Kick-off: caged camera quadcopter

Event and property photographers want to fly close to people and buildings. Their insurers object to bare propellers, and a dropped drone is a written-off drone. We will build a small camera quadcopter with a protective cage round body and rotors. Whether the cage is always there or appears only when needed is your decision.

Targets
- 300 a year.
- It carries its own small two-lens camera and nothing else. The camera looks anywhere from the horizon to straight down, with no cage in the picture during normal flight.
- 14.8 V supply, 180 W in the hover, 0.06 h (3.6 minutes) of hovering per charge.
- Under 700 g ready to fly, with full thrust at least twice the weight.
- Ready to fly, it fits a 300 × 300 × 120 mm compartment in the customers' camera cases.
- After a level fall of 2 m onto hard ground, only the cage has touched the ground.
- If the cage is not permanent, it is complete 0.7 s after the trigger, and it still works when the main battery or the flight computer fails.
- The customer makes it ready again in the field with one common hand tool. Any consumable must be on sale in ordinary bicycle or sports shops.
- Dry weather, 0 to 40 °C.

Money
Works cost of €1,200 each, and at most €50,000 for all tooling.

Our shop
We make small series in light metal, plastics and technical textiles. We cannot print metal, and our textile presses do not mould cloth thinner than 0.25 mm.

## Design

**Why the cage cannot be rigid**

At the mass limit, a 2 m fall brings 0.7 × 9.81 × 2 = 13.7 J. An airframe about 95 mm high leaves 25 mm in the 120 mm compartment, so a permanent cage gets some 12 mm below the feet. Stopping in 12 mm takes a mean force of 1.1 kN, or 167 g; in 40 mm it takes 340 N, or 50 g. A rigid cage would also stand in the picture.

The cage is therefore an airbag, packed under the airframe in flight. Inflated, it is about 285 mm wide and 354 mm long: an upper ring, six struts, a waist ring and six lower arms that meet in a hub under the aircraft. Open windows keep its volume to 3.2 litres. At 0.5 bar the hub presses on about 5700 mm² of chamber and battery case: 285 N over 40 mm, or 11.4 J from the gas alone.

**Gas from a bicycle shop**

The bag needs 3.2 l × 1.5 bar absolute = 4.8 bar-litres. An 8 g CO2 cartridge gives about 4.4 at room temperature and falls short. The common 16 g size with a 3/8-24 UNF neck gives about 8.9, which leaves something for cold gas and leakage.

A pyrotechnic opener is fast, but no bicycle shop sells the charge. I use a spring-driven hollow needle, held by a small lock that shape-memory wire pulls out. The spring gives about 176 N cocked and 117 N after its 3 mm stroke (19.6 N/mm, compressed 9 and 6 mm). A hexagon key of 2.5 mm turns a crank half a turn to cock it. The crank ends past centre, and in that safe position the cartridge is changed.

The lock's catch leans 5 degrees, so the drive spring helps it out. At the worst friction I estimate a pull of 83 N. Two nickel-titanium wires of 0.5 mm are rated for 84 N, with a peak of 168 N. Their 70 °C transition stays clear of a 40 °C day.

**A ring that must pass the propellers**

The top opening is 178 × 187 mm between its seams; the airframe over its blades is 251 × 234 mm. A closed ring cannot rise past it. I part the ring at both sides into a front and a rear hood, whose ends are drawn together by magnets above the aircraft. When packed, the hoods are folded under the waist and held by hook and loop patches. The lower bowl fills first, then the struts peel the patches off and swing the hoods up.

Five panels make the bag. A woven cloth does not take their depth, so they are a TPU-coated nylon knit, heat moulded at our 0.25 mm limit. The skins meet in 3.2 mm lips round the windows and the top opening, with about 2 mm of unbroken weld between gas and stitches. Four webbing ties hold the hub to the chamber; the 36 mm neck only carries gas.

**One skeleton for motors, legs and bag**

Plates and tubes bolted together would need joints at four motors, four legs and a bag chamber. One casting does it all. With metal printing out, it is investment cast in A356: one wax die, with soluble cores for the hollow tubes and legs. Walls are 1.1 mm. Full thrust of 3.5 N on an 82 mm lever gives about 10 MPa in the rail's 7.2 mm waist, and a 50 g landing a few times that, so casting sets the wall, not strength. Seats and threads are machined afterwards.

The chamber is 54 × 73 mm outside and open below. The battery sits behind it under the cartridge, and the camera ahead of it.

**Lift and flight time**

Twice the weight at 700 g is 13.7 N; four motors at 3.5 N give 14 N. With 104 mm propellers, each motor's thrust takes 46 W of ideal power, or about 92 W if the blades are half efficient: 29 mN·m at 30,000 rpm. The 1804 motors are rated for 30 mN·m and peak at 34 at 10 A. Each shaft runs in two ball bearings. Four motors draw 40 A at the peak, within the 60 A plug and the 64 A of an 850 mAh, 75C pack. Blade circles stay 26 mm apart at the closest.

The propellers are moulded in glass-filled nylon.

**Camera**

A bought two-lens module has its own stabiliser, with 0.1 mm of travel each way. A micro gear motor tilts the whole barrel, from 15 degrees up to 90 down between hard stops. A 28 g camera with its mass 5 mm off the axis needs 1.4 mN·m; the motor is rated for 45. The other side turns on a hollow acetal pivot, whose 8 mm bore passes the leads.

**Firing without the battery**

The firing board has its own processor, accelerometer and 2 F capacitor. At 4.8 V that stores ½ × 2 × 4.8² = 23 J; I estimate that the wires take 5 to 7 J. The board fires on command, on loss of the flight computer's heartbeat, or on free fall. None of these keeps a hand off the blades, which run bare in normal flight: proximity sensors must watch all sides, not only ahead, and have the rotors braked and the bag fired in time. Their range is to be worked out from the closing speed, and their number and places from what each one sees; until then this protection is missed. The model below has neither these sensors nor stronger wires, and it is not released before both are in. The firing board also brakes the rotors by its own lead to the speed controller, because the cloth ends up close to the blades. Sensors on lock and crank keep the rotors from starting unless the release is armed.

**Where the tooling money goes**

The €50,000 goes into one wax die with the dies for its soluble cores, four injection moulds (two propellers, lamp lens, ring cap), and forming tools for cloth, dome and flexible circuit. Covers, battery case, camera shell and chamber lid are sintered nylon, which needs no mould at 300 a year. Camera cheeks are laser cut, and the inflator's round pieces are turned. Motors, battery, controller, radios, camera module, capacitor and shape-memory wires are bought.

**Leads and dome**

A flexible circuit bonded to the clear polycarbonate dome serves lamps, compass and proximity sensors. The rear motors' leads run inside the skeleton's tubes; the front ones pass under its braces.

**Assembly and service**

Motors, lamps and sensors go on the skeleton first, then the inflator, controller and firing board. The wires are crimped last on that board, with the lock home and the wires taut. Battery case, camera, covers, dome and propellers follow. The release is tested without gas before a cartridge goes in at safe. The bag is changed whole, by four flange screws and four tie screws.

**Check against the brief**

- Compartment: met on paper, 251 × 234 × 95 mm with the bag packed; its cloth fills a little over half of the chamber, so the packing is to be tested.
- Mass: met on paper. The design figure is 596 g, from a count by groups; the cast skeleton is heavy. To be weighed.
- Thrust: to be tested. 14 N against 5.8 N is 2.4 times the weight at 596 g, but rests on my guess of half-efficient blades; if a thrust stand shows less than 11.7 N, the blades must change.
- Hover: to be tested. 180 W for 0.06 h takes 10.8 of the pack's 12.6 Wh.
- Camera: range met, 15 degrees up to 90 down. A clear picture is to be tested: looking straight down, the lens has the bag's chamber 16 mm behind its axis and reaching 32 mm below it, so the chamber shows if the picture extends more than about 26 degrees to the rear. The module's angle of view is to be settled first; if it is wider, the camera must move forward.
- 2 m fall: missed at 0 °C, as the fall lasts 0.64 s and the bag then needs 0.69 s; to be tested once it fills faster. 596 g brings 11.7 J, so the gas's 11.4 J needs some help from the cloth's pull.
- 0.7 s: missed in the cold. At 20 °C I expect 0.04 s for the release and 0.4 s for filling, plus 0.12 s of braking first if the battery is lost. At 0 °C the cartridge has about 35 bar instead of 57, so filling takes some 0.65 s: 0.69 s in all, or 0.81 s with the battery lost. The needle's 1.7 mm bore must be widened, and the times then measured.
- Battery or computer failure: missed so far, as the release has no margin at the wires' rating; to be tested with stronger ones.
- Field reset: tool met. Bicycle shops sell the cartridge bare, and a glued grip band would be thrown away with the old one. Ours is a piece of silicone tube with a 20 mm bore, stretched over the 22 mm bottle, and customers move it to each new cartridge. Changing the cartridge by hand and repacking by customers are to be tested.
- Dry weather, 0 to 40 °C: missed at 0 °C until the bag fills faster; the rest is to be tested.
- Cost and tooling at 300 a year: not costed; a priced parts list and toolmakers' quotes are needed before release. Printed nylon, laser-cut cheeks and a single wax die serve both targets.

Weak spots: the wires' rating barely covers the worst lock friction, and only their peak gives a margin. If they fail to pull, the aircraft falls without a cage: a sure release is missed. The wires must be thicker, with a rated pull well above what lock friction and return spring together then ask. At 0.6 mm they would be rated for 121 N, but would take up to 10.5 J, and an aged capacitor that has just braked the rotors has at most 8.9 J for them. That spring and the capacitor are therefore to be worked out anew, with the room for both. Inflated cloth stands about 1.5 mm from the blade circles; if firings with turning rotors cut it, the struts must stand further out. In 0.44 s the aircraft drops nearly 1 m, and in the 0.69 s of a cold day 2.3 m, so a lower fall meets a half-open cage; above about 2.5 m the bag only softens the blow. As it may land on someone, its handbook forbids flight over people until drop tests on a dummy head, from low heights too, show it to be harmless. The size of the hook and loop patches must come from firing trials.

design.py (build123d, millimetres) builds the pieces and their assembly, and ends with product, the parts list, where each made piece names the folder of its shop programs. Its other words: bodies: what moves as one, the first standing still; joins: how the copies of a body hold; joints: a tree, each at 0 in the pose drawn; after: joints that move first; holds_by: the pair that keeps a setting, or hand, or load; stops: copies that meet at the end of a range; followers: pushed along until they touch; springs: their two ends; cables: drawn only; order: each copy with the way it comes from, and how far; show: about six seconds of the product at work; yearly: how many are made in a year; spec: the ratings, loads, sizes and flows of such a product; drives: what moves each axis; tools: tool points with their payload; balances: it walks, flies, swims or balances. Part 1 of 4:

FILE: design.py
"""P11: camera quadcopter inside its inflated airbag. x to the right, y to the nose, z up."""
import functools
import itertools
import math
from collections import defaultdict

from build123d import *


# ---- Axes ----
FRONT_ROTOR, REAR_ROTOR = (73.5, 65), (69, -65)
DECK_Z = 106  # top of the skeleton's deck
ROTOR_Z = DECK_Z + 29  # plane of the blades
ARM_Z = DECK_Z + 9  # middle of the arms, the crossbar and the cartridge
CAMERA_Y, CAMERA_Z = 81, DECK_Z - 9  # tilt axis
HUB_Y = 20  # gas outlet and middle of the bag's hub

# ---- Airbag: the right half of every seam, from nose to tail; heights ----
CLOTH = 0.25  # nylon knit, heat moulded, with a TPU film on its gas side; it bears 16 N/mm
# An inner and an outer skin are each made up while both their sides are open. They meet only round the 13 openings, film to film, in lips that are RF welded from outside and then stitched
SEAM_LIP, STITCH_EDGE = 3.2, 1  # 2 of unbroken weld lie between the gas and the stitches
TAPE_W, TAPE_T = 16, 0.08  # welded across the gas side of the butted seams: the outer skin's waist, and the feet of the struts in the inner skin
RING_Z, WAIST_Z = 202, 112
SPLIT, SPLIT_ANGLE = (95.5, 5.5, 199), 4.5  # the ring parts in its two side creases, square to its run, into a front and a rear hood of three struts each
CAP_R, CAP_L, CAP_NOSE, CAP_DRAFT, CAP_WALL, RING_MAGNET = 8, 9, 1.2, 1, 0.8, (8, 2)  # a welded cap shuts each end of a hood, and magnets draw the ends together with 10 N a side
KEEPER, KEEPER_T = 16, 0.8  # hook and loop patches
KEEPER_LOOPS, KEEPER_HOOKS = {"inner top": (46, 88, 186), "inner tail": (50, -86, 186)}, [(52, 155, 101), (72, -154, 100)]  # under the ring, and under the waist where it lies when folded
OPENING = [(0, 93.5), (26.5, 88.5), (47.5, 80.5), (63.5, 73.5), (76, 64.5), (89, 40), (87.5, 5), (82, -26.5), (72, -53.5), (58.5, -69), (42.5, -81), (23, -90), (0, -93.5)]
ARCHES = [  # upper edge of the front, side and rear window, from corner to corner
    [(12, 152, ROTOR_Z), (15, 135, 164), (22, 117.5, 186), (35.5, 102, 194), (54, 96, 196), (72, 96, 194), (87.5, 96, 186), (99, 102, 164), (111.5, 109.5, ROTOR_Z)],
    [(124, 92, ROTOR_Z), (115.5, 81, 164), (108, 68.5, 186), (106, 40, 194), (103, 6, 196), (102, -19, 194), (107, -39.5, 186), (115.5, -48, 164), (126.5, -55.5, ROTOR_Z)],
    [(122.5, -80, ROTOR_Z), (107, -75, 164), (92.5, -74, 186), (75.5, -80, 194), (56.5, -91, 196), (39, -104.5, 194), (26, -120.5, 186), (18, -143, 164), (17, -165, ROTOR_Z)]]
SILLS = [[(42, 147, 128), (65.5, 137, 127), (88.5, 123, 128)], [(128.5, 56, 127), (129, 18, 126), (127.5, -20, 127)], [(105, -108, 127), (81, -133, 126), (49.5, -157, 128)]]
WAIST = [(0, 172), (9, 170.5), (18, 167), (39, 161), (64, 151), (90, 135), (110, 122.5), (119, 118), (126, 112), (131, 103), (134, 90), (139, 57), (142, 18),
         (141, -20), (139, -47), (139, -60), (138.5, -72), (135.5, -81), (129, -92), (112, -117), (86, -145), (53, -164), (25, -175), (12, -179.5), (0, -181.5)]
LOWER_ARMS = [  # both edges of the front, side and rear arm, from the head of a lower window to its tip at the hub; the hub runs on under the chamber and the battery
    ([(0, 138, 90), (6, 137, 89), (12, 133, 85), (18, 123, 75), (20, 107, 59), (18, 90, 45), (11, 75, 38), (0, 69, 37)],
     [(102, 94, 88), (97, 101, 86), (90, 105, 81), (81, 106, 72), (68, 99, 59), (57, 78, 45), (47, 57, 38), (46, 43, 37)]),
    ([(102, 94, 88), (107, 87, 86), (110, 77, 82), (108, 62, 73), (96, 49, 59), (78, 42.5, 45), (61, 39.5, 38), (46, 43, 37)],
     [(113, -60, 88), (114, -50, 86), (113, -38, 82), (108, -22, 73), (94, -8.5, 59), (75, 0, 45), (56, 5, 38), (43, -2, 37)]),
    ([(113, -60, 88), (112, -71, 87), (108, -87, 83), (97, -105, 74), (74, -100.5, 59), (62, -64, 45), (48, -28, 38), (43, -2, 37)],
     [(0, -157, 90), (13.5, -156.5, 89), (27, -151, 85), (36, -134, 75), (28, -108, 59), (20, -84, 45), (13, -67, 38), (0, -61, 37)])]
RING_SWELL, NODE_SWELL = 0.5, 20  # half depth of the ring as a share of its width, and of its nodes
STRUT_SWELL = [(12, 11, 10, 9), (10, 7, 9.5, 2.5), (11, 7, 11, 1.2), (13, 12, 11, 8.5)]  # outward and inward, half way up and at the foot, where a web holds it 12 deep if a rotor passes
ARM_SWELL = [(17, 20), (12.5, 26)]  # above and below the seams, half way and at the root
KEEL_Z = [72, 69, 59, 47, 38]  # underside of the waist ring, from a corner to the middle of a side
CREASES = [(1, 0, 3)]  # point of the opening, window and point of its arch between which the ring is creased
CREASE_DEPTH, PUCKER, PUCKER_Z = 1.6, 0.045, 55  # above that height the lower windows' edges gather in folds, by this share of their length
# The bag holds 3.2 litres at 0.5 bar; its cloth, tape and caps fill a little over half of the chamber.
# Packing: each hood is drawn outward, down over the waist, and hooked under it by its keepers; then waist and arms are rolled to the hub, and the lid shuts them in.
# Opening, first stage: the gas throws the lid off and fills hub, arms and waist. They unroll under the feet and rise round the airframe as an open bowl, 890 round inside its waist; the airframe is 800 round its blades.
# Second stage: at 0.3 bar the filling struts peel the keepers off and straighten. The hoods swing up over nose and tail, outside the braked rotors, and meet above the dome, where the magnets join them into the ring.
# In a level fall the hub gives 40 under chamber and battery (5700 mm2) before the feet land: 11 J by the gas and some 15 with the cloth's pull, a fall of 2.5 m; from higher it only softens the blow
HUB_RIM, HUB_FLAT = (32, 30, 32, 30, 31, 38, 52), (32, 37)  # radii of its crown, every 30 degrees from the nose, and of its flat middle below and above
CHAMBER_Z, TIE_W, TIE_T, TIE_FOOT, TIE_Y, TIE_Z = 52, 12, 0.5, 10, 14, 61  # four ties hold the hub against the chamber's rim, TIE_Y ahead of its middle and behind it
HUB_TOP, HUB_BOTTOM, INLET_R, VALVE_HOLE_R = CHAMBER_Z - TIE_T - CLOTH, 6.5, 18, 6
NECK_T, NECK_FOOT_R = 0.3, 31  # heavier cloth, with a film on both sides
STITCH, STITCH_PITCH, THREAD = 3, 4.6, 0.8

# ---- Skeleton ----
CAST_WALL = 1.1
CHAMBER_W, CHAMBER_L, CHAMBER_R, CHAMBER_REAR = 54, 73, 9, -8  # bag chamber, open below
CHAMBER_Y = CHAMBER_REAR + CHAMBER_L / 2
ROOF_Z = DECK_Z - CAST_WALL
TAIL_DECK = [(25, 0), (23.5, -12), (23.5, -32), (21, -34.5), (17.5, -34.5), (17.5, -52), (11, -56), (11, -37.5)]  # right half, with the prong beside the cartridge
LATTICE, LATTICE_PITCH, LATTICE_Y = 3, 6.2, -17.5
SLOT, SLOT_PITCH, SLOT_Z = (9.5, 42), 12, 79  # upright slots in the chamber's walls, along whose bars the packed bag slides out
SIDE_SLOTS, TIE_RIB = (HUB_Y - SLOT_PITCH / 2, HUB_Y + SLOT_PITCH / 2, 42), (2.4, 5)
TIE_X = CHAMBER_W / 2 + TIE_RIB[0]
RAIL = [(70, 59, 4.9), (63.5, 49, 4.7), (56, 37.5, 3.8), (49.5, 26.5, 3.3), (43, 17.5, 3.4), (37, 11, 3.6), (34.6, 4.5, 3.8), (37.8, -3, 4.2), (46.5, -17, 4.8), (57, -33, 5.3), (66, -47.5, 5.4),
        (70.5, -58, 5.2)]  # the upper tube, from the front motor to the rear one: x, y, radius
RAIL_Z, WAIST_SAG, SAG_Y = ARM_Z - 0.5, 14, (-50, 6, 44)  # it sags to the waist between the first and the last y
EYE_BRANCH, EYE_BRANCH_D, RAIL_EYE = [(56, 37.5), (46, 34), (38, 28), (34.4, 20), (35.5, 10)], 3.2, (43, 25)  # the branch that closes the eye, and the eye's middle
ROOT, ROOT_Z, ROOT_T = [(35.5, -2), (34.6, 5), (43, 17.5), (40, 19), (34.5, 18.5), (26.5, 22), (26.5, 2)], DECK_Z - 3.8, 1.4  # the plate from the tube's waist to the chamber
KNEE, KNEE_R, STRUT_T = (42.8, 7, 86, 14.5), 8, 2  # the flat lower strut: x, y, z and width at its knee, and at its two ends
STRUT_ENDS = [(65.3, 51, RAIL_Z - 2.4, 6), (67, -49.5, RAIL_Z - 2.8, 7)]
LEAD_ENTRY, LEAD_ENTRY_D = [(29.6, 14, 99.2), (35.2, 1.5, 100.6)], 4.6  # where the rear motor's leads go into the tube
CROSSBAR_Y, CROSSBAR_D, BRACE_D, BRACE_FOOT, STAY_D = 75.5, 4.5, 3, (55.5, 37), 3.5
STAY = [(9, -30.5), (58, -68)]
CUP_D, CUP_WALL, CUP_FLOOR, CUP_LOW, CUP_HIGH = 26, 1.1, 1.8, ARM_Z - 2, ARM_Z + 5.5
MOTOR_Z = ARM_Z + 3
WINDOW_R, WINDOW_D, LEAD_WINDOWS = 8.2, 6.2, (135, 45)  # in a cup's floor; bearing of the one that the front and the rear right motor's leads take
LEGS = [(61, 30, 35), (-60, 33.5, -35)]  # front and rear: bearing from the motor, distance to the foot, and the turn of the lamp about the leg
LEG_TOP, LEG_R, FOOT_R, FOOT_Z, SOLE_D = (CUP_D / 2, ARM_Z + 1.5), (3.3, 4.5), 7.8, CHAMBER_Z - 6, 8.4  # a leg's radii at its top and half way; the soles stand 7 under the chamber's lid
LEG_L, LEG_WAY, LEG_WAY_Z = 68, 2.4, ARM_Z - 2.6  # from the foot's middle; the lamp's leads go in under the motor
LAMP_SEAT, LAMP_SPAN, LAMP_Z, LAMP_LEAN, LAMP_PLAY = 2, (0.5, 26), 4.5, 30, 0.15  # the lens's seat ahead of the leg's axis, its ends and the LED above the foot's middle, the lean of the ends and their play
DOME_SCREW = [(5.8, -14.4), (2.7, -15.3)]  # inward and forward from a front and from a rear motor
COLLAR_D, COLLAR_BORE, COLLAR_REAR, COLLAR_L, SIGHT_D = 20, 14, -37.5, 12, 8
POD_X, POD_D, POD_REAR, POD_L, SOCKET_D, SOCKET_L, POD_SPIGOT = 43.5, 15.6, 79, 11, 11, 7, 8
BOARD_SCREWS, BOARD_POST_Z = [(s * 17, y) for y in (CROSSBAR_Y, 35) for s in (1, -1)], ARM_Z + 3.5
ESC_Y, ESC_HOLES, ESC_Z = 51.5, 20, DECK_Z + 2.5  # 20 x 20 stack pattern
ESC_SCREWS = [(s * ESC_HOLES / 2, ESC_Y + t * ESC_HOLES / 2) for s in (1, -1) for t in (1, -1)]
FIRING_Z, FIRING_T, COVER_POST = ARM_Z - 2.3, 1.6, (-19.5, 24.5)
FIRING_SCREWS = [(2 * LATTICE_PITCH, LATTICE_Y - LATTICE_PITCH / 2), (19.5, 24.5), (19.5, -21.5)]  # two are also the cover's, the third is the board's own
EAR_X, FLANGE_GRID, BOSS_DROP = 10.5, (22, 36), 2.5  # the inflator's screws from above and the bag's from below, in bosses under the roof
INFLATOR_SCREWS = [(s * EAR_X, HUB_Y) for s in (1, -1)]
FLANGE_SCREWS = [(s * FLANGE_GRID[0] / 2, HUB_Y + t * FLANGE_GRID[1] / 2) for s in (1, -1) for t in (1, -1)]
CASE_SCREWS = [(s * 20.5, y) for s in (1, -1) for y in (-14, -31)]
CHEEK_SCREWS = [(52, CAMERA_Z - 4), (52, CAMERA_Z + 4)]
LID_T, LID_STUD_Z = 0.9, 4  # the lid's studs snap into two holes of the chamber
M2_CORE, M2_CLEAR = 1.6, 2.4

# ---- Dome and flexible circuit ----
DOME_WALL, DOME_Z, DOME_WAIST_Z = 0.8, ARM_Z + 11.6, ARM_Z + 3  # heights
DOME_RIDGE = [(-95, 122), (-45, 128.5), (30, 135), (62, 134.5), (104, 125)]  # y and z along the raised back
DOME_BACK = (12, 40)  # x between which the raised back falls to the wings
NOTCH_W, NOTCH_Y, MOTOR_HOLE = 32.4, -30, 24.5
DOME_EDGE = [(0, 107, 93), (109.5, 69, 15.7), (22, 14, 26.5), (103, -76, 16.3), (NOTCH_W / 2, -93, 8.5), (NOTCH_W / 2, NOTCH_Y, 7)]  # corners of the right half, each with its radius
FLEX_T, FLEX_GLUE, TAIL_Y = 0.25, 0.05, 30  # thickness
FLEX_BAR, FLEX_STRIP, FLEX_REAR_BAR, FLEX_W = (60.5, 69), (-29.3, -20.6), (-10, -1), 8.4
FLEX_FORK, FLEX_TAB_Y, FLEX_TAB_W = (21, -5.5), 81, 5.5
TRACKS, JOG = (63.3, 66.6, -26.2, -23.6, -4.3), 1.4  # y along the front bar, x down the strip, y along the rear bar; and their side steps
FLEX_RELIEF_D = 1.6  # round reliefs that keep the inside corners from tearing
FLEX_RELIEFS = [(x, FLEX_BAR[0]) for x in (*FLEX_STRIP, -FLEX_W / 2, FLEX_W / 2)] + [(x, FLEX_REAR_BAR[0]) for x in (-19.8, 19.3)] + [(s * (POD_X - FLEX_TAB_W / 2), FLEX_BAR[1] + 1.2) for s in (1, -1)]
PLUGS = [(51.5, 65, 0), (57, -49.5, -50.7)]  # connector beside the front and the rear motor: x, y, bearing
PLUG_L, PLUG_W, PLUG_H, PLUG_ENTRY = 9, 11.5, 2.2, 1.4
SENSOR_SOCKET, SOCKET_Y = (6, 4.2, 2.2), FLEX_TAB_Y - 2  # under each tab
SOCKET_PINS, PIN_HOLE = [(k - 1.5, 0.8 * (-1) ** k) for k in range(4)], 0.8  # staggered; they pass dome and film, and are bonded to the tracks
COMPASS, DRIVER = (0, 49, 7, 18.5), (33.5, 64.8, 14.5, 6.5)  # parts on the circuit: x, y, width, length
SEAT_SLOPE, SEAT_X = 12.5, 44  # each flank of the dome has a plane facet, the right one for the rigid lamp driver: its angle, and where it meets the wing

# ---- Motors (1804 outrunner) and propellers ----
BELL_D, MOTOR_H, STATOR_D, STACK, STACK_Z, MOTOR_PCD, SHAFT_D = 22.5, 13.5, 18, 4, 5, 12, 2
STUD_D, STUD_FLATS, STUD_H, WASHER = 5, 4.2, 5.3, (7, 3.2, 0.5)
PROP_R, PROP_HUB_D, PROP_HUB_H, PROP_RECESS, PROP_PITCH = 52, 12, 6.5, (8.6, 0.8), 76
BLADE = [(4.8, -2.8, 3, 1.8), (8.5, -5, 5.6, 1.6), (13, -6.9, 7.2, 1.4), (19, -7.5, 7.2, 1.3), (26, -7.6, 6.3, 1.25), (34, -7.7, 4.9, 1.2), (41, -7.7, 3.2, 1.15), (45, -7.3, 2.2, 1.1), (47.5, -6.2, 1.6, 1.1),
         (49.4, -4.4, 1.2, 1.05), (51, -2, 1, 1), (PROP_R, 0, 0.8, 0.7)]  # radius, the two edges, thickness
BLADE_EDGE, BLADE_RISE, BLADE_CAMBER = 0.5, 4.4, 0.025  # the camber is a share of the chord
BLADE_BEARINGS = (82, -91)  # of a blade of the front and of the rear left propeller

CARTRIDGE_D, CARTRIDGE_L, CARTRIDGE_TIP, UNF_D, UNF_PITCH = 22, 88, -24.4, 9.525, 25.4 / 24
BAND_Y, BAND_L, BAND_D = -88.5, 11.5, 23.8
BODY_REAR, BODY_L, BODY_W, BODY_TOP, BODY_CHAMFER = -22, 48, 15, 7.5, 2.5
BORE, BORE_L, SPRING_BORE, SPRING_FLOOR, GAS_WAY = 10, 24, 9.8, 39, 4  # lengths from the body's rear face
NOSE_D, NOSE_THREAD, NOSE_THREAD_L, NOSE_CORE, NOSE_FLATS = 13.9, 12, 5.5, 8.5, 13
NEEDLE_D, NEEDLE_L, PISTON_D, PISTON_L, TAIL_D = 3, 10.3, 9.95, 13.5, 5.5
STROKE, COCKING_SPARE = 3, 0.4  # the cocked point stands 0.6 off the membrane
CATCH, CATCH_D, SEAL_GROOVE, SEAL_ROOT = 4.7, 6, (10.2, 12.2), 7.5  # the piston's shoulder, the neck behind it and the seal's groove, from its rear face
CATCH_RIM, CATCH_SLOPE = 0.7, 5  # the shoulder's rim and the lock's flat lean alike: the spring helps the lock out with 16 N, half of what the bias spring holds without any friction
CATCH_RISE = math.tan(math.radians(CATCH_SLOPE))
PISTON_Y = BODY_REAR + NOSE_THREAD_L
SPRING_Y, SPRING_L = PISTON_Y + PISTON_L, SPRING_FLOOR - NOSE_THREAD_L - PISTON_L
DRIVE_SPRING = dict(wire=1.6, outer=9.4, active_coils=7, free_length=26, fitted_length=SPRING_L)  # 180 N cocked, 120 N fired
# Half a turn of the crank, with 0.45 N m on a 2.5 hexagon key, cocks the piercer and ends past centre: that is safe, for changing the cartridge. Turned back, it is armed
CRANK_BORE, CRANK_D, CRANK_L, CRANK_X, CRANK_Y, CRANK_KEY = 6, 5.9, 12, -5.5, -11.5, (2.5, 3)
CRANK_PIN, CRANK_THROW, PAST_CENTRE = (2.4, 2.2), 1.75, 10
CRANK_GROOVE, CRANK_ROOT, CRANK_SEAL, CRANK_SEAL_ROOT = (2.5, 4.6), 4, (5.6, 7), 4.4  # the stop pin's groove and that of the friction ring, from its inner face
CRANK_FLAT = (2.4, 3.6)  # from the axis, and length: it clocks the flag
FLAG_HUB, FLAG_TUBE, FLAG_END, FLAG_POINT, FLAG_LOBE = (8, 4.6), (5.2, 3.2), -28, 3.8, 5.6  # the flag points down at armed, where its magnet stands over the crank's sensor, and up at safe
FLAG_MAGNET, LOCK_MAGNET, CRANK_SENSOR = (2, 1), (1, 3), (4.4, 4, 1.6)
STOP_PIN = (2, 8)
STOP_PIN_AT = (CRANK_X - sum(CRANK_GROOVE) / 2, CRANK_Y + (CRANK_ROOT + STOP_PIN[0]) / 2 + 0.05)
# Drawing the lock takes 83 N at the worst: 20 at the catch (friction 0.2; 180 MPa on its flat), 24 in its PTFE bush (0.1) and 39 for the bias spring
LOCK_X, LOCK_D, LOCK_FLAT, LOCK_STROKE, LOCK_SPARE, LOCK_COLLAR, LOCK_STEP, LOCK_L = 5, 3.97, 1.6, 0.5, 0.2, (5.2, 0.5), 11.7, 15.6
LOCK_BUSH, BUSH_X = (4, 5.5, 4), 5.4
LOCK_Y = PISTON_Y + STROKE + CATCH + (LOCK_X - LOCK_STROKE - PISTON_D / 2 + CATCH_RIM) * CATCH_RISE - LOCK_FLAT
LOCK_HEAD = BUSH_X + LOCK_BUSH[2] + LOCK_STROKE - LOCK_X
BIAS_X, BOSS_X = LOCK_X + LOCK_HEAD + LOCK_COLLAR[1], LOCK_X + LOCK_STEP + LOCK_SPARE
BIAS_SPRING = dict(wire=0.85, outer=5.2, active_coils=4, free_length=8.9, fitted_length=BOSS_X - BIAS_X)  # 31 N locked: it stretches the cold wires again, at 64 MPa
BOSS_W, BOSS_H, CRANK_BOSS_X, CRANK_BOSS_W, GUIDE_THREAD, GUIDE_L, GUIDE_HEAD = 14, 9, -13.5, 11, 7, 3.2, 1
EAR_L, EAR_H = 11, 2
# The V of two wires gives those 83 N at 171 MPa. It frees the catch when it has shortened 2.3%, or 3.2% if pegs, board and eye give 0.2
SHOE_X, SHOE_L, SHOE_MAGNET, SMA_EYE, SMA_X, SMA_HALF, SMA_D, CRIMP_PEG = 18.6, 5.3, 4.4, 21.5, 30, 12, 0.5, 1.5
FLANGE_D, FLANGE_T, FLANGE_Z, FLANGE_SPIGOT, SPIGOT_L, OUTLET_SEAL = 47, 1.4, ROOF_Z - BOSS_DROP, 6, 6.7, (8.5, 1.9)
SPOUT_D, SPOUT_BORE, SPOUT_L, DIFFUSER_D, DIFFUSER_L, PORT_D, PORT_Z = 2 * INLET_R - 0.1, 34, 6, 8, 12, 3, -9.5
NECK_H = FLANGE_Z - FLANGE_T - 0.5 - HUB_TOP

CAMERA_D, CAMERA_W, CAMERA_EDGE, CAMERA_WALL = 27, 51, 7, 1.1
CHEEK_T, PIVOT_D, PIVOT_BORE, PIVOT_L, PIVOT_COLLAR, END_PLAY = 2, 10, 8, 5.5, (12, 0.7), 0.4  # a 6-way JST SH plug passes the bore
TILT, LUG_R, LUG_ANGLE = (-90, 15), (6, 8), 40  # a lug runs in a notch of the drive cheek; the encoder takes its zero at the upper stop
GEARBOX_X, LENS_X, LENS_D, SHIFT = 22, 6.5, 8, 0.1
CAMERA_SCREWS = [(s * 16.5, s * 9.3) for s in (1, -1)]

# ---- Battery, boards and covers ----
BATTERY, CASE_WALL, CASE_FRONT, CASE_TOP = (31, 58, 26), 1, -9.5, DECK_Z - 3.6  # 4S 850 mAh
BAY_ROOM, ROOF_PAD, END_PAD = (1.6, 4, 3), (16, 40, 4), (16, 16, 6)  # for a pack's scatter and swelling; foam takes it up
CASE_W, CASE_L, CASE_H = (size + room + walls * CASE_WALL for size, room, walls in zip(BATTERY, BAY_ROOM, (2, 1, 2)))
XT60, XT60_PINS = (15.6, 16, 8.2), 7.2  # it lies flat under the case
XT60_AT = (0, -46, CASE_TOP - CASE_H - XT60[2] / 2 - 1.2)
FLIGHT_BOARD, FLIGHT_Y, FLIGHT_Z, BOARD_T, GROMMET_H, GROMMET_HOLE = (42, 48.5, 4), 55.25, BOARD_POST_Z + 1.5, 1, 4, 4
FIRING_BOARD = (9.5, 31.8, -25.5, 27.5)  # from and to in x and in y; it lies just under the SMA wires and bears on the lock's boss
CAPACITOR, CAPACITOR_AT, CAPACITOR_PAD = (17, 24.5, 7), (22.5, 9.35), 0.2  # it hangs on an insulating tape under the firing board
CAPACITOR_TAB, TAB_PITCH = (2.4, 4, 0.15), 14.4  # soldered ahead of its body, where an iron reaches
TRAY, TRAY_Z = (CAPACITOR[0] + 1, CAPACITOR[1] + 1), DECK_Z - 1.5  # sunk in the deck: 1 of room under the capacitor, for scatter and swelling
HOOD_WALL = 0.9
HOUSING_Y, HOUSING = 57, [(118, 53, 55, 9), (123.5, 52, 54.6, 9), (127.3, 44, 51, 9), (129.3, 28, 44, 8)]  # z, width, length, corner
COVER_PLAN = [(0, 29.2), (18, 29.1), (28.5, 27), (33.4, 18), (33.4, 4), (29.5, -9), (22.5, -19.5), (13.5, -26), (0, -28.4)]  # right half of its rim, from the housing to the collar
COVER = [(111, 1, 1), (115.5, 0.99, 0.995), (120, 0.88, 0.98), (123.8, 0.64, 0.95), (125.8, 0.33, 0.9)]  # z, and the share of the rim's width and length
VIDEO, VIDEO_AT, RECEIVER, RECEIVER_AT, SATELLITE = (14, 20, 4), (-16.3, 4.5), (10, 10, 3), (-13, -19.5), (16, 16, 4.5)

UP, DOWN = (Align.CENTER, Align.CENTER, Align.MIN), (Align.CENTER, Align.CENTER, Align.MAX)
ROTORS = {"front left": (-FRONT_ROTOR[0], FRONT_ROTOR[1]), "front right": FRONT_ROTOR, "rear right": REAR_ROTOR, "rear left": (-REAR_ROTOR[0], REAR_ROTOR[1])}
DOME_SCREWS = [(x - math.copysign(DOME_SCREW[y < 0][0], x), y + DOME_SCREW[y < 0][1]) for x, y in ROTORS.values()]
LEG_PLACES = [Location((x, y, 0), (0, 0, LEGS[y < 0][0] if x > 0 else 180 - LEGS[y < 0][0])) for x, y in ROTORS.values()]
FEET = [place * Pos(LEGS[place.position.Y < 0][1], 0, FOOT_Z) for place in LEG_PLACES]
TIES = [Location((s * TIE_X, HUB_Y + t * TIE_Y, HUB_TOP + CLOTH), (0, 0, 90 - 90 * s)) for s in (1, -1) for t in (1, -1)]
MOTOR_PLACES = [Location((x, y, MOTOR_Z), (0, 0, math.copysign(8, x * y))) for x, y in ROTORS.values()]
MOTOR_SCREWS = [(place * Pos(MOTOR_PCD / 2 * math.cos(k * math.pi / 2), MOTOR_PCD / 2 * math.sin(k * math.pi / 2))).position for place in MOTOR_PLACES for k in range(4)]


# ======== Helpers: round pieces and free-form skins ========
def turned(outline):
    """A piece that is round about z, from its half section (radius, z)."""
    with BuildPart() as part:
        with BuildSketch(Plane.XZ):
            Polygon(*outline, align=None)
        revolve(axis=Axis.Z)
    return part.part


def spot(p):
    return tuple(round(v, 3) + 0.0 for v in p)


def blend(*terms):
    """The sum of weight, point, weight, point ..."""
    return tuple(sum(w * p[k] for w, p in zip(terms[::2], terms[1::2])) for k in range(3))


def mean(points):
    return tuple(sum(axis) / len(points) for axis in zip(*points))


def ease(value, zero, one):
    """0 at zero and 1 at one, with a smooth step between."""
    t = min(max((value - zero) / (one - zero), 0), 1)
    return t * t * (3 - 2 * t)


def rib(seam, middle, crown):
    """A quarter of an oval from a seam to the crown of a tube with that middle."""
    return [seam, blend(0.79, seam, -0.41, middle, 0.62, crown), crown]


def cells(ribs):
    """The four-sided cells between neighbouring ribs."""
    return [tuple(map(spot, (a[k], b[k], b[k + 1], a[k + 1]))) for a, b in zip(ribs, ribs[1:]) for k in range(len(a) - 1)]


def both_sides(quads):
    return quads + [tuple(spot((-x, y, z)) for x, y, z in q[::-1]) for q in quads]


def neighbours(quads):
    """For each point of a net: the next two points of each of its cells, and its neighbours along a rim."""
    fans, rims = defaultdict(list), defaultdict(list)
    sides = {(q[k - 1], q[k]) for q in quads for k in range(4)}
    for q in quads:
        for k in range(4):
            fans[q[k - 2]].append((q[k - 1], q[k]))
            if (q[k], q[k - 1]) not in sides:
                rims[q[k]].append(q[k - 1])
                rims[q[k - 1]].append(q[k])
    return fans, rims


def on_surface(net, fans, rims, corners):
    """Where the smooth (Catmull-Clark) surface of a net passes each of its points."""
    return {v: p if v in corners else blend(2 / 3, p, 1 / 3, mean([net[u] for u in rims[v]])) if v in rims else
            blend((n := len(fans[v])) / (n + 5), p, 4 / (n + 5), mean([net[e] for e, _ in fans[v]]), 1 / (n + 5), mean([net[f] for _, f in fans[v]])) for v, p in net.items()}


def smooth(quads, corners=()):
    """A smooth skin through a net of cells: a grid of 5 x 5 point numbers for each cell, and the points."""
    number = {p: k for k, p in enumerate(dict.fromkeys(p for q in quads for p in q))}
    aim, corners = {k: p for p, k in number.items()}, {number[p] for p in number if spot((abs(p[0]), *p[1:])) in map(spot, corners)}
    grids = [[[number[a], number[b]], [number[d], number[c]]] for a, b, c, d in quads]
    net = dict(aim)
    for level in range(3):
        quads = [(g[i][j], g[i][j + 1], g[i + 1][j + 1], g[i + 1][j]) for g in grids for i in range(len(g) - 1) for j in range(len(g) - 1)]
        fans, rims = neighbours(quads)
        for _ in range(0 if level else 25):
            net = {v: blend(1, net[v], 1, aim[v], -1, p) for v, p in on_surface(net, fans, rims, corners).items()}
        if level == 2:
            return grids, on_surface(net, fans, rims, corners)
        beside = defaultdict(list)
        finer = {frozenset(q): mean([net[v] for v in q]) for q in quads}
        for q in quads:
            for k in range(4):
                beside[frozenset((q[k - 1], q[k]))].append(finer[frozenset(q)])
        finer |= {e: mean([net[v] for v in e] + (middles if len(middles) == 2 else [])) for e, middles in beside.items()}
        for v, p in net.items():
            n = len(fans[v])
            finer[frozenset([v])] = p if v in corners else blend(0.75, p, 0.25, mean([net[u] for u in rims[v]])) if v in rims else \
                blend(1 - 1.75 / n, p, 1.5 / n, mean([net[e] for e, _ in fans[v]]), 0.25 / n, mean([net[f] for _, f in fans[v]]))
        number = {key: k for k, key in enumerate(finer)}
        steps = range(2 * len(grids[0]) - 1)
        grids = [[[number[frozenset(g[a // 2][b // 2] for a in (i, i + 1) for b in (j, j + 1))] for j in steps] for i in steps] for g in grids]
        net, corners = dict(enumerate(finer.values())), {number[frozenset([v])] for v in corners}


def poles(row):
    """Control points of the curve through two or five points."""
    weights = [(-13 / 12, 4, -3, 4 / 3, -1 / 4), (13 / 18, -32 / 9, 20 / 3, -32 / 9, 13 / 18), (-1 / 4, 4 / 3, -3, 4, -13 / 12)]
    return list(row) if len(row) == 2 else [row[0], *(blend(*(t for pair in zip(w, row) for t in pair)) for w in weights), row[4]]


def through(row, t):
    """The point at that share of the curve through five points."""
    return blend(*(term for n, p in enumerate(poles([tuple(p) for p in row])) for term in (math.comb(4, n) * t ** n * (1 - t) ** (4 - n), p)))


def patch(rows):
    return Face.make_bezier_surface([poles(column) for column in zip(*(poles([tuple(p) for p in row]) for row in rows))])


def rim_runs(grids):
    """The free sides of a skin's grids, five point numbers each, sorted into closed loops."""
    runs = [r for g in grids for r in (g[0], [row[-1] for row in g], g[-1][::-1], [row[0] for row in g[::-1]])]
    twice = {(r[-1], r[0]) for r in runs}
    free, loops = {r[0]: r for r in runs if (r[0], r[-1]) not in twice}, []
    while free:
        loops.append([free.popitem()[1]])
        while loops[-1][-1][-1] in free:
            loops[-1].append(free.pop(loops[-1][-1][-1]))
    return loops


def sewn(faces):
    return Solid(Shell(faces)).fix()


# ======== Airbag ========
def strut_rib(corner, row, inner):
    """From each of a strut's edges to its middle. corner: 0 nose to 3 tail; row: 0 its foot, 1 half way up, 2 the node of the ring."""
    ahead, behind = ARCHES[max(corner - 1, 0)][-1 - row], ARCHES[min(corner, 2)][row]
    ahead, behind = ((-behind[0], *behind[1:]) if corner == 0 else ahead), ((-ahead[0], *ahead[1:]) if corner == 3 else behind)
    if row == 2:
        edges = [ahead, behind, (*OPENING[4 * corner], RING_Z)]
        swell = Vector(0, 0, -NODE_SWELL if inner else NODE_SWELL)
    else:
        edges = [ahead, behind]
        out = (Vector(mean(edges)[:2]) - Vector(OPENING[4 * corner])).normalized()
        swell = (out + Vector(0, 0, 0.5 * row)).normalized() * (STRUT_SWELL[corner][2 * (1 - row) + inner] * (-1 if inner else 1))
    return [rib(p, mean(edges), blend(1, mean(edges), 1, tuple(swell))) for p in edges]


RING_AXIS = Vector(0, 1, 0).rotate(Axis.Z, -SPLIT_ANGLE)


def past_split(p):
    """How far a point lies ahead of the ring's split on its side."""
    return (Vector(abs(p[0]), p[1], p[2]) - SPLIT).dot(RING_AXIS)


def near_split(p, reach):
    return p[2] > SPLIT[2] - CAP_R - 1 and abs(past_split(p)) < reach


def cap_radius(along):
    return CAP_R - (CAP_L - abs(along)) * math.tan(math.radians(CAP_DRAFT))


CUFFS = [[tuple(RING_AXIS * along + RING_AXIS.cross(Vector(0, 0, s * cap_radius(along))) + SPLIT) for s in (-1, 1)] for along in (CAP_L, CAP_NOSE, -CAP_NOSE, -CAP_L)]  # both seams, round the two caps


def crown_cells(inner):
    """The two halves of the upper ring, and their struts."""
    quads = []
    for s, arch in enumerate(ARCHES):
        spans = [[(*OPENING[4 * s + k], RING_Z), arch[2 + k]] for k in (1, 2, 3)]
        ring = [[rib(p, mean(edges), blend(1, mean(edges), math.dist(*edges) * (-RING_SWELL if inner else RING_SWELL), (0, 0, 1))) for p in edges]
                for edges in ([spans[0], *CUFFS, spans[2]] if s == 1 else spans)]
        quads += cells([strut_rib(s, 2, inner)[2], *(r[0] for r in ring), strut_rib(s + 1, 2, inner)[2]])
        quads += cells([*(strut_rib(s + 1, row, inner)[0] for row in (0, 1, 2)), *(r[1] for r in ring[::-1]), *(strut_rib(s, row, inner)[1] for row in (2, 1, 0))])
    return [q for q in quads if not near_split(mean(q), CAP_NOSE)]


def sill_line(s, inner):
    return [*strut_rib(s, 0, inner)[1][::-1], *SILLS[s], *strut_rib(s + 1, 0, inner)[0]]


def upright_rib(seam, crown, tilt=0.0):
    return rib(seam, (*crown[:2], seam[2] + tilt * (crown[2] - seam[2])), crown)


def bowl_cells(inner):
    """The waist ring, the six lower arms and the hub."""
    quads, hub_z = [], HUB_TOP if inner else HUB_BOTTOM
    for s, (ahead, behind) in enumerate(LOWER_ARMS):
        rim = sill_line(s, True) if inner else [(*p, WAIST_Z) for p in WAIST[8 * s:8 * s + 9]]
        keel = []
        for top, low, z in zip(rim, [*ahead[:4], mean([ahead[4], behind[4]]), *behind[3::-1]], KEEL_Z + KEEL_Z[-2::-1]):
            keel.append((*mean([top, low])[:2], 0.62 * top[2] + 0.38 * low[2] if inner else z))
        spine = [blend(0.5, ahead[k], 0.5, behind[k], above if inner else -below, (0, 0, 1)) for k, (above, below) in zip((5, 6), ARM_SWELL)]
        hub, hole = ([(r * math.sin(a), HUB_Y + r * math.cos(a), hub_z + max(r - HUB_FLAT[inner], 0) * (-0.1 if inner else 0.2)) for r, a in zip(radii, (math.radians(60 * s + 30 * k) for k in range(3)))]
                     for radii in (HUB_RIM[2 * s:], [INLET_R + NECK_T + 0.3 if inner else VALVE_HOLE_R] * 3))
        quads += cells([[p, c] if inner else upright_rib(p, c) for p, c in zip(rim, keel)])
        for edge, crowns, way in ((ahead, [*keel[:5], *spine], -1), (behind, [*keel[:3:-1], *spine], 1)):
            ribs = [upright_rib(p, c, 0.3 * (inner and k < 5)) for k, (p, c) in enumerate(zip(edge, crowns))]
            quads += cells([*ribs, upright_rib(edge[7], hub[1 + way])][::way])
            quads += cells([[spine[1], hub[1]], [hub[1 + way], mean([hole[1 + way], hub[1 + way]])]][::way])
        quads += cells([[mean([h, o]) if k != 1 else h, o] for k, (h, o) in enumerate(zip(hub, hole))])
    return quads


PANELS = {"outer top": 1, "inner top": -1, "inner tail": -1, "inner bottom": 1, "outer bottom": -1}  # the way that each panel's air side looks
RIM_CORNERS = [arch[k] for arch in ARCHES for k in (0, -1)] + CUFFS[1] + CUFFS[2]


@functools.cache
def panel_net(name):
    """A panel's grids, their points, the way to the air side at each, and the sense in which its rims run."""
    inner = "inner" in name
    quads = bowl_cells(inner) if "bottom" in name else crown_cells(inner)
    if name in ("inner top", "inner tail"):
        quads = [q for q in quads if (past_split(q[0]) < 0) == ("tail" in name)]
    if name == "outer top":
        quads += [q for s in range(3) for q in cells([upright_rib((*w, WAIST_Z), p, 0.3) for w, p in zip(WAIST[8 * s:], sill_line(s, False))][::-1])]
    grids, points = smooth(both_sides(quads), RIM_CORNERS)
    if "bottom" in name:  # the hub is flat, for the neck and the lid
        points = {v: (x, y, z + ((HUB_TOP if inner else HUB_BOTTOM) - z) * ease(math.hypot(x, y - HUB_Y), HUB_FLAT[inner] + 8, HUB_FLAT[inner])) for v, (x, y, z) in points.items()}
    for v in {v for g in grids if near_split(points[g[2][2]], CAP_L) for row in g for v in row}:  # the cuffs are round
        along = past_split(points[v])
        x, y, z = RING_AXIS * along + SPLIT
        axis = (math.copysign(x, points[v][0]), y, z)
        share = cap_radius(along) / math.dist(points[v], axis)
        points[v] = blend(share, points[v], 1 - share, axis)
    points, normal = {v: Vector(p) for v, p in points.items()}, defaultdict(Vector)
    for g in grids:
        for i in range(4):
            for j in range(4):
                area = (points[g[i + 1][j + 1]] - points[g[i][j]]).cross(points[g[i + 1][j]] - points[g[i][j + 1]]).normalized()
                for v in (g[i][j], g[i][j + 1], g[i + 1][j], g[i + 1][j + 1]):
                    normal[v] += area
    turn = math.copysign(1, sum(n.Z for n in normal.values()))
    return grids, points, {v: n.normalized() * (turn * PANELS[name]) for v, n in normal.items()}, turn


@functools.cache
def seam(a, b):
    """For each point that the rims of two panels share: its number in the one, and in the other."""
    ours, theirs = ({v: tuple(panel_net(name)[1][v]) for runs in rim_runs(panel_net(name)[0]) for run in runs for v in run} for name in (a, b))
    return {v: u for v, p in ours.items() for u, q in theirs.items() if math.dist(p, q) < 0.01}


LIP_SEAMS = {"outer top": ("inner top", "inner tail", "inner bottom"), "inner top": ("outer top",), "inner tail": ("outer top",), "inner bottom": ("outer top", "outer bottom"),
             "outer bottom": ("inner bottom",)}


@functools.cache
def panel_skin(name):
    """Grids, the points of the gas side and of the air side, the rims' runs, and for their points the way out of the panel and, where there is a seam lip, the way to its air side."""
    (grids, points, normal, turn), up = panel_net(name), PANELS[name]
    gas, rims = dict(points), rim_runs(grids)
    lips = {v: (other, u) for other in LIP_SEAMS[name] for v, u in seam(name, other).items()}
    sill, arch = (seam(name, "inner bottom"), seam(name, "inner top") | seam(name, "inner tail")) if name == "outer top" else ({}, {})
    if name == "outer top":
        for v in gas.keys() - arch:
            for k, s, j in CREASES:
                a, b, at = Vector(OPENING[k]), Vector(ARCHES[s][j][:2]), Vector(abs(gas[v].X), gas[v].Y)
                share = (at - a).dot(b - a) / (b - a).length ** 2
                if gas[v].Z > RING_Z - 4 and 0.02 < share < 0.98:
                    gas[v] = gas[v] - Vector(0, 0, CREASE_DEPTH * math.sin(math.pi * share) ** 0.5 * math.exp(-((at - a - (b - a) * share).length / 3) ** 2))
    air, way, rise = {v: p + normal[v] * CLOTH for v, p in gas.items()}, {}, {}
    for runs in rims:
        loop = [v for run in runs for v in run[:-1]]
        for k, v in enumerate(loop):
            ends = [(points[loop[(k + n) % len(loop)]] - points[loop[(k + n - 1) % len(loop)]]).normalized() for n in (0, 1)]
            outs, level = [Vector(e.Y, -e.X).normalized() * turn for e in ends], Vector(normal[v].X, normal[v].Y)
            way[v], ring_end = (outs[0] + outs[1]) / 2, near_split(tuple(points[v]), CAP_NOSE + 0.1)
            if v not in lips:
                if level.length > 0.4 and not ring_end:
                    air[v] = gas[v] + level * (CLOTH / level.length ** 2)
                continue
            if "inner" in name:  # its lip lies against the outer skin's
                other, u = lips[v]
                way[v], rise[v] = panel_skin(other)[4][u], -panel_skin(other)[5][u]
            elif ring_end:  # the lip is cut square
                way[v], rise[v] = max(outs, key=lambda out: abs(out.X)), Vector(0, 0, 1)
            elif v in sill and v in arch:  # a window's corner is mitred
                low = loop[(k + 1) % len(loop)] in sill
                way[v], rise[v] = ends[low] * (1.2 if low else -1.2) + Vector(0, 0, 1), -outs[low]
            elif v in sill:  # the lip stands up, and beside a corner it leans with the mitre
                way[v], rise[v] = Vector(0, 0, 1), -way[v].normalized()
                for corner in (loop[(k + n) % len(loop)] for n in (1, -1)):
                    way[v] += (points[v] - points[corner]).normalized() * (0.3 * (corner in arch))
            else:  # the lip lies level, and beside a corner it twists toward the sill
                for corner, beyond in ((loop[(k + n) % len(loop)], loop[(k + 2 * n) % len(loop)]) for n in (1, -1)):
                    way[v] += (points[beyond] - points[corner]).normalized() * (corner in sill)
                way[v], rise[v] = way[v].normalized(), way[v].cross(ends[0] + ends[1]).normalized() * (turn * up)
            air[v] = gas[v] + (normal[v] + rise[v]) * (CLOTH / max(1 + normal[v].dot(rise[v]), 0.8))
    for g in sides_of(name):
        v = g[0][1]
        if v in lips and "bottom" in name and "bottom" in lips[v][0] and points[g[0][2]].Z > PUCKER_Z:
            for k, row in enumerate(g):
                fold = way[v] * (PUCKER * (points[g[0][4]] - points[g[0][0]]).length * (1 - k / 4) ** 2)
                gas[row[1]], air[row[1]] = gas[row[1]] + fold, air[row[1]] + fold
    return grids, gas, air, rims, way, rise


def make_panel(name):
    grids, gas, air, rims, way, rise = panel_skin(name)
    faces = [patch([[side[v] for v in row] for row in g]) for g in grids for side in (gas, air)]
    for runs in rims:
        for run in runs:
            sections = [[gas[v], *(gas[v] + way[v] * SEAM_LIP + rise[v] * h for h in (0, CLOTH) if v in rise), air[v]] for v in run]
            lines = list(zip(*(s if run[2] in rise else (s[0], s[-1]) for s in sections)))
            faces += [patch(pair) for pair in zip(lines, lines[1:])]
            faces += [patch([s[:2], s[:1:-1]]) for s in sections if len(s) > len(lines)]  # where a lip ends
    with BuildPart() as panel:
        add(sewn(faces))
    return panel.part


def make_outer_top_panel():
    return make_panel("outer top")


def make_inner_top_panel():
    return make_panel("inner top")


def make_inner_tail_panel():
    return make_panel("inner tail")


def make_inner_bottom_panel():
    return make_panel("inner bottom")


def make_outer_bottom_panel():
    return make_panel("outer bottom")

def make_stitching(name):
    _, gas, _, rims, way, rise = panel_skin(name)
    with BuildPart() as one:
        with BuildSketch(Plane.XZ):
            Trapezoid(STITCH, THREAD / 2, 50, align=(Align.CENTER, Align.MIN))
        extrude(amount=THREAD / 2, both=True)
    stitches = []
    for run in (run for runs in rims for run in runs if run[2] in rise):
        line = Edge.make_bezier(*poles([tuple(gas[v] + way[v] * (SEAM_LIP - STITCH_EDGE) + rise[v] * CLOTH) for v in run]))
        count = max(round(line.length / STITCH_PITCH), 1)
        for k in range(count):
            along, up = line % ((k + 0.5) / count), rise[run[round(4 * (k + 0.5) / count)]]
            stitches.append(one.part.solid().moved(Location(Plane(line @ ((k + 0.5) / count), x_dir=along, z_dir=up - along * up.dot(along)))))
    return Part(stitches)


def make_upper_stitching():
    return make_stitching("outer top")


def make_lower_stitching():
    return make_stitching("inner bottom")


def sides_of(name):
    """Every grid of a panel, once from each of its sides and in both senses."""
    return [g for cell in panel_net(name)[0] for turned_cell in (cell, list(zip(*cell))) for rows in (turned_cell, turned_cell[::-1]) for g in (rows, [row[::-1] for row in rows])]


def tape_half(name, grid):
    """Five lines of points from a grid's first row into it, half a tape wide; each point with the way to the gas."""
    gas, normal, lines = panel_skin(name)[1], panel_net(name)[2], []
    for column in zip(*grid):
        reach = min(TAPE_W / 2 / sum((gas[u] - gas[v]).length for u, v in zip(column, column[1:])), 1)
        lines.append([[Vector(through([side[v] * s for v in column], reach * k / 4)) for side, s in ((gas, 1), (normal, -1))] for k in range(5)])
    return lines


def mitre(ours, theirs):
    """Gives two halves of a tape the same points and ways where they meet."""
    for one, other in zip(ours, theirs):
        one[0] = other[0] = [other[0][0], (one[0][1] + other[0][1]) / max(1 + one[0][1].dot(other[0][1]), 0.4)]


def tape(a, b):
    """The lengths of tape along the seam between two panels."""
    shared, lengths = seam(a, b), []
    for runs in rim_runs(panel_net(a)[0]):
        start = next((k for k, run in enumerate(runs) if run[2] not in shared), 0)
        for on_seam, length in itertools.groupby(runs[start:] + runs[:start], lambda run: run[2] in shared):
            length, faces, sections = list(length), [], []
            for run in length * on_seam:
                halves = [tape_half(name, next(g for g in sides_of(name) if list(g[0]) == row)) for name, row in ((a, run), (b, [shared[v] for v in run]))]
                mitre(*halves)
                sides = [[[[p + way * TAPE_T * k for p, way in line] for line in half] for k in (0, 1)] for half in halves]
                faces += [patch(rows) for low, high in sides for rows in (low, high, [[line[-1] for line in side] for side in (low, high)])]
                sections += [[[side[k] for side in half] for half in sides] for k in (0, -1)]
            if on_seam:
                lengths.append(sewn(faces + [patch(rows) for end in (sections[0], sections[-1]) for rows in end if len(length) < len(runs)]))
    return lengths


def make_seam_tape():
    return Part([*tape("outer top", "outer bottom"), *tape("inner top", "inner bottom"), *tape("inner tail", "inner bottom")])


def web_lap(corner, name, upper):
    """Five lines up or down from the middle of a strut's foot, on which its web is welded to that panel."""
    gas, ribs = panel_skin(name)[1], strut_rib(corner, 0, "inner" in name)
    ahead, behind = (tape_half(name, (max if upper else min)((g for g in sides_of(name) if math.dist(tuple(gas[g[0][0]]), r[2]) + math.dist(tuple(gas[g[0][4]]), r[1]) < 0.1),
                                                             key=lambda g: gas[g[4][0]].Z)) for r in ribs)
    return ahead[2:0:-1] + behind[:3]


def strut_web(corner):
    """A loop of tape, open above and below, between the two skins."""
    inner, outer = [web_lap(corner, "inner top" if corner == 1 else "inner tail", True), web_lap(corner, "inner bottom", False)], [web_lap(corner, "outer top", upper) for upper in (True, False)]
    mitre(*inner)
    faces, across = [], (inner[0][4][0][0] - inner[0][0][0][0]).normalized()
    for laps in zip(inner, outer):
        skins = [[[[p + (way * (k + under) + across * k * (1 - n / 2)) * TAPE_T for p, way in line] for n, line in enumerate(lap)] for lap, under in zip(laps, (1, 0))] for k in (0, 1)]
        walls = [[a, b, [a[0], b[0]], [a[4], b[4]]] for a, b in skins]
        faces += [patch(rows) for outside, inside in zip(*walls) for rows in (outside, inside, [[line[-1] for line in side] for side in (outside, inside)])]
    return sewn(faces)


def make_strut_webs():
    """They keep the four corner struts from rounding out into the rotors. Each is welded to both skins, over a release strip, before the lips are closed."""
    return Part([web for corner in (1, 2) for right in [strut_web(corner)] for web in (right, right.mirror(Plane.YZ))])


def make_ring_cap():
    """Its face lies on z = 0. It is welded into the cuff of a hood; the magnet is bonded flush in its blind socket, outside the gas."""
    face, socket, deep = cap_radius(0), RING_MAGNET[0] / 2 + 0.03, RING_MAGNET[1]
    with BuildPart() as cap:
        with BuildSketch(Plane.XZ) as section:
            Polygon((0, deep), (socket, deep), (socket, 0), (face, 0), (CAP_R, CAP_L), (CAP_R - CAP_WALL, CAP_L), (face - CAP_WALL, CAP_WALL), (socket + CAP_WALL, CAP_WALL),
                    (socket + CAP_WALL - 0.1, deep + CAP_WALL), (0, deep + CAP_WALL), align=None)
            for corner, r in (((face, 0, 0), CAP_NOSE), ((face - CAP_WALL, CAP_WALL, 0), CAP_NOSE - CAP_WALL)):
                fillet(section.vertices().sort_by_distance(corner)[0], r)
        revolve(axis=Axis.Z)
    return cap.part


def keepers(name, near):
    """A patch on a panel's air side, in the middle of the grid nearest to a point, and its twin on the left."""
    air, normal = panel_skin(name)[2], panel_net(name)[2]
    g = min(panel_net(name)[0], key=lambda g: (air[g[2][2]] - near).length)
    us, vs = ([0.5 + min(KEEPER / (air[a] - air[b]).length, 0.95) * (k / 4 - 0.5) for k in range(5)] for a, b in ((g[2][0], g[2][4]), (g[0][2], g[4][2])))
    sides = [[[through([through([air[p] + normal[p] * lift for p in row], u) for row in g], v) for u in us] for v in vs] for lift in (0, KEEPER_T)]
    right = sewn([*map(patch, sides), *(patch([rows[k] for rows in pair]) for pair in (sides, [list(zip(*rows)) for rows in sides]) for k in (0, -1))])
    return [right, right.mirror(Plane.YZ)]


def make_keeper_loops():
    return Part([one for name, near in KEEPER_LOOPS.items() for one in keepers(name, near)])


def make_keeper_hooks():
    return Part([one for near in KEEPER_HOOKS for one in keepers("outer bottom", near)])


TIE_HOLE_Z, TIE_END, TIE_BEND = TIE_Z - HUB_TOP - CLOTH, 6, 1  # its hole over its foot, the cloth beyond the hole, and the inside radius of its heel


def make_hub_tie():
    """Its foot lies on z = 0, welded to the hub under the chamber's rim; its leg is screwed to a rib at x = 0."""
    with BuildPart() as tie:
        with BuildSketch(Plane.XZ) as section:
            Polygon((-TIE_FOOT, 0), (TIE_T, 0), (TIE_T, TIE_HOLE_Z + TIE_END), (0, TIE_HOLE_Z + TIE_END), (0, TIE_T), (-TIE_FOOT, TIE_T), align=None)
            for corner, r in (((TIE_T, 0, 0), TIE_BEND + TIE_T), ((0, TIE_T, 0), TIE_BEND)):
                fillet(section.vertices().sort_by_distance(corner)[0], r)
        extrude(amount=TIE_W / 2, both=True)
        with Locations(Plane((TIE_T, 0, TIE_HOLE_Z), z_dir=(1, 0, 0))):
            Hole(M2_CLEAR / 2, TIE_T)
    return tie.part


def make_bag_neck():
    """The bag's inlet, a gas way only: the four ties carry the airframe. Its foot is welded inside the hub, so that a pull shears the lap and cannot peel it.
    Limp, it lies in folds behind the packed bag."""
    r = INLET_R + NECK_T
    return turned([(INLET_R, -NECK_T), (NECK_FOOT_R, -NECK_T), (NECK_FOOT_R, 0), (r, 0), (r, NECK_H), (INLET_R, NECK_H)])


def make_neck_clamp():
    r = INLET_R + NECK_T
    with BuildPart() as clamp:
        with BuildSketch():
            Circle(r + 0.5)
            with Locations((0, r + 1.2)):
                RectangleRounded(6, 2.6, 0.8)
            Circle(r, mode=Mode.SUBTRACT)
        extrude(amount=SPOUT_L - 1)
    return clamp.part


def make_relief_valve():
    """Sealed to the cloth by its flange at z = 0; vents downward."""
    with BuildPart() as valve:
        Cylinder(10, 1, align=UP)
        with Locations((0, 0, -2)):
            Cylinder(VALVE_HOLE_R - 0.3, 12, align=UP)
            Cylinder(4.25, 2, align=UP, mode=Mode.SUBTRACT)
        with Locations((0, 0, 10)):
            with PolarLocations(3, 4):
                Hole(1, 3)
    return valve.part


LID_LIP, LID_PLAY, LID_BRIDGE, LID_VENT = 1.1, 0.3, 24, 14


def make_chamber_lid():
    """Bonded to the bag's hub. Over the packed bag, a stud on a sprung bridge at each end snaps into the chamber; together they hold 10 N."""
    height, inset = HUB_BOTTOM - CLOTH, CAST_WALL + LID_PLAY
    end = CHAMBER_L / 2 - inset
    with BuildPart() as lid:
        with BuildSketch():
            RectangleRounded(CHAMBER_W, CHAMBER_L, CHAMBER_R)
            with GridLocations(1, 2 * end, 1, 2):
                Rectangle(LID_BRIDGE, 2 * LID_LIP + 2, mode=Mode.SUBTRACT)
            Circle(LID_VENT / 2, mode=Mode.SUBTRACT)
        extrude(amount=LID_T)
        with BuildSketch():
            RectangleRounded(CHAMBER_W - 2 * inset, 2 * end, CHAMBER_R - inset)
            offset(amount=-LID_LIP, mode=Mode.SUBTRACT)
        extrude(amount=LID_STUD_Z - 0.6)
        with Locations((0, HUB_Y - CHAMBER_Y, 0)):  # where the ties turn in round the chamber's rim
            with GridLocations(CHAMBER_W, 2 * TIE_Y, 2, 2):
                Box(2 * (inset + LID_LIP), TIE_W + 1, height, align=UP, mode=Mode.SUBTRACT)
        with GridLocations(1, 2 * end - LID_LIP, 1, 2):
            Box(6, LID_LIP, LID_STUD_Z + 1.6, align=UP)
        with Locations(*[Plane((0, s * end, LID_STUD_Z), z_dir=(0, s, 0)) for s in (1, -1)]):
            Cone(1.3, 0.5, LID_PLAY + 0.6, align=UP)
        with BuildSketch():
            Circle(19)
            Circle(16, mode=Mode.SUBTRACT)
        extrude(amount=height)
    return lid.part


# ======== Skeleton ========
def on_rail(x, y):
    rear, waist, front = SAG_Y
    return Vector(x, y, RAIL_Z - WAIST_SAG * ease(y, rear, waist) * ease(y, front, waist))


def tube(plan, radii):
    """A round bar through points of the rail's plan, with a radius at each."""
    points = [on_rail(x, y) for x, y, *_ in plan]
    path = Edge.make_spline(points)
    shares = [path.param_at_point(p) for p in points]
    swell, rings = Edge.make_spline([(t * path.length, r, 0) for t, r in zip(shares, radii)]), []
    for t in [a + (b - a) * k / 4 for a, b in zip(shares, shares[1:]) for k in range(4)] + [1]:
        at, way = path @ t, path % t
        spoke = way.cross(Vector(0, 0, 1)).normalized() * (swell @ t).Y
        rings.append([tuple(at + spoke.rotate(Axis((0, 0, 0), way), 30 * k + 15)) for k in range(13)])
    ends = [Face(Wire([Edge.make_bezier(*poles(ring[k:k + 5])) for k in (0, 4, 8)])) for ring in (rings[0], rings[-1])]
    return sewn(ends + [patch([ring[k:k + 5] for ring in rings[n:n + 5]]) for n in range(0, len(rings) - 1, 4) for k in (0, 4, 8)])


def lower_strut():
    """A flat bar with rounded edges that falls from both arms to the knee."""
    stations = [STRUT_ENDS[0], KNEE, STRUT_ENDS[1]]
    with BuildPart() as strut:
        with BuildSketch(Plane.YZ) as side:
            Polygon(*[(y, z + s * STRUT_T / 2) for s in (1, -1) for _, y, z, _ in stations[::s]], align=None)
            fillet(side.vertices().filter_by(lambda v: abs(v.X - KNEE[1]) < 1), KNEE_R)
        extrude(amount=FRONT_ROTOR[0])
        with BuildSketch(Plane.XY.offset(CHAMBER_Z)) as plan:
            Polygon(*[(x + s * width / 2, y) for s in (-1, 1) for x, y, _, width in stations[::-s]], align=None)
            fillet(plan.vertices().filter_by(lambda v: abs(v.Y - KNEE[1]) < 1), 2 * KNEE_R)
        extrude(amount=ARM_Z - CHAMBER_Z, mode=Mode.INTERSECT)
        fillet(strut.edges().filter_by(lambda e: abs((e % 0.5).Y) > 0.5), STRUT_T / 3)
    return strut.part


def rod(a, b, d):
    a, b = Vector(a), Vector(b)
    return Solid.make_cylinder(d / 2, (b - a).length, Plane(a, x_dir=Vector(0, 0, 1).cross(b - a).cross(a - b), z_dir=b - a))


def leg_axis(place):
    """From the middle of a foot: z up its leg, x out through its lamp."""
    _, reach, turn = LEGS[place.position.Y < 0]
    foot = Vector(reach, 0, FOOT_Z + FOOT_R + 0.1)
    up = Vector(LEG_TOP[0], 0, LEG_TOP[1]) - foot
    return place * Location(Plane(foot, x_dir=(up.Z, 0, -up.X), z_dir=up)) * Rot(0, 0, turn * math.copysign(1, place.position.X))


LEG_AXES = [leg_axis(place) for place in LEG_PLACES]


def leg_body(wall):
    """A drop that swells from the motor's cup to the foot; with wall, the room inside it."""
    (top, middle), foot = (r - wall for r in LEG_R), FOOT_R - wall
    with BuildPart() as body:
        with BuildSketch(Plane.XZ):
            with BuildLine():
                RadiusArc((0, -foot), (foot, 0), -foot)
                Spline((foot, 0), (middle, LEG_L / 2), (top, LEG_L - LEG_R[0]), tangents=((0, 1), (0, 1)))
                RadiusArc((top, LEG_L - LEG_R[0]), (0, LEG_L - wall), -top)
                Line((0, LEG_L - wall), (0, -foot))
            make_face()
        revolve(axis=Axis.Z)
    return body.part.rotate(Axis.Z, 90)


def lamp_notch(play):
    """The notch in a leg that its lens fills."""
    low, high, lean = LAMP_SPAN[0] + play, LAMP_SPAN[1] - play, FOOT_R * math.tan(math.radians(LAMP_LEAN))
    with BuildPart() as notch:
        with BuildSketch(Plane.XZ):
            Polygon((LAMP_SEAT, low), (LAMP_SEAT + FOOT_R, low - lean), (LAMP_SEAT + FOOT_R, high + lean), (LAMP_SEAT, high), align=None)
        extrude(amount=FOOT_R + 1, both=True)
    return notch.part
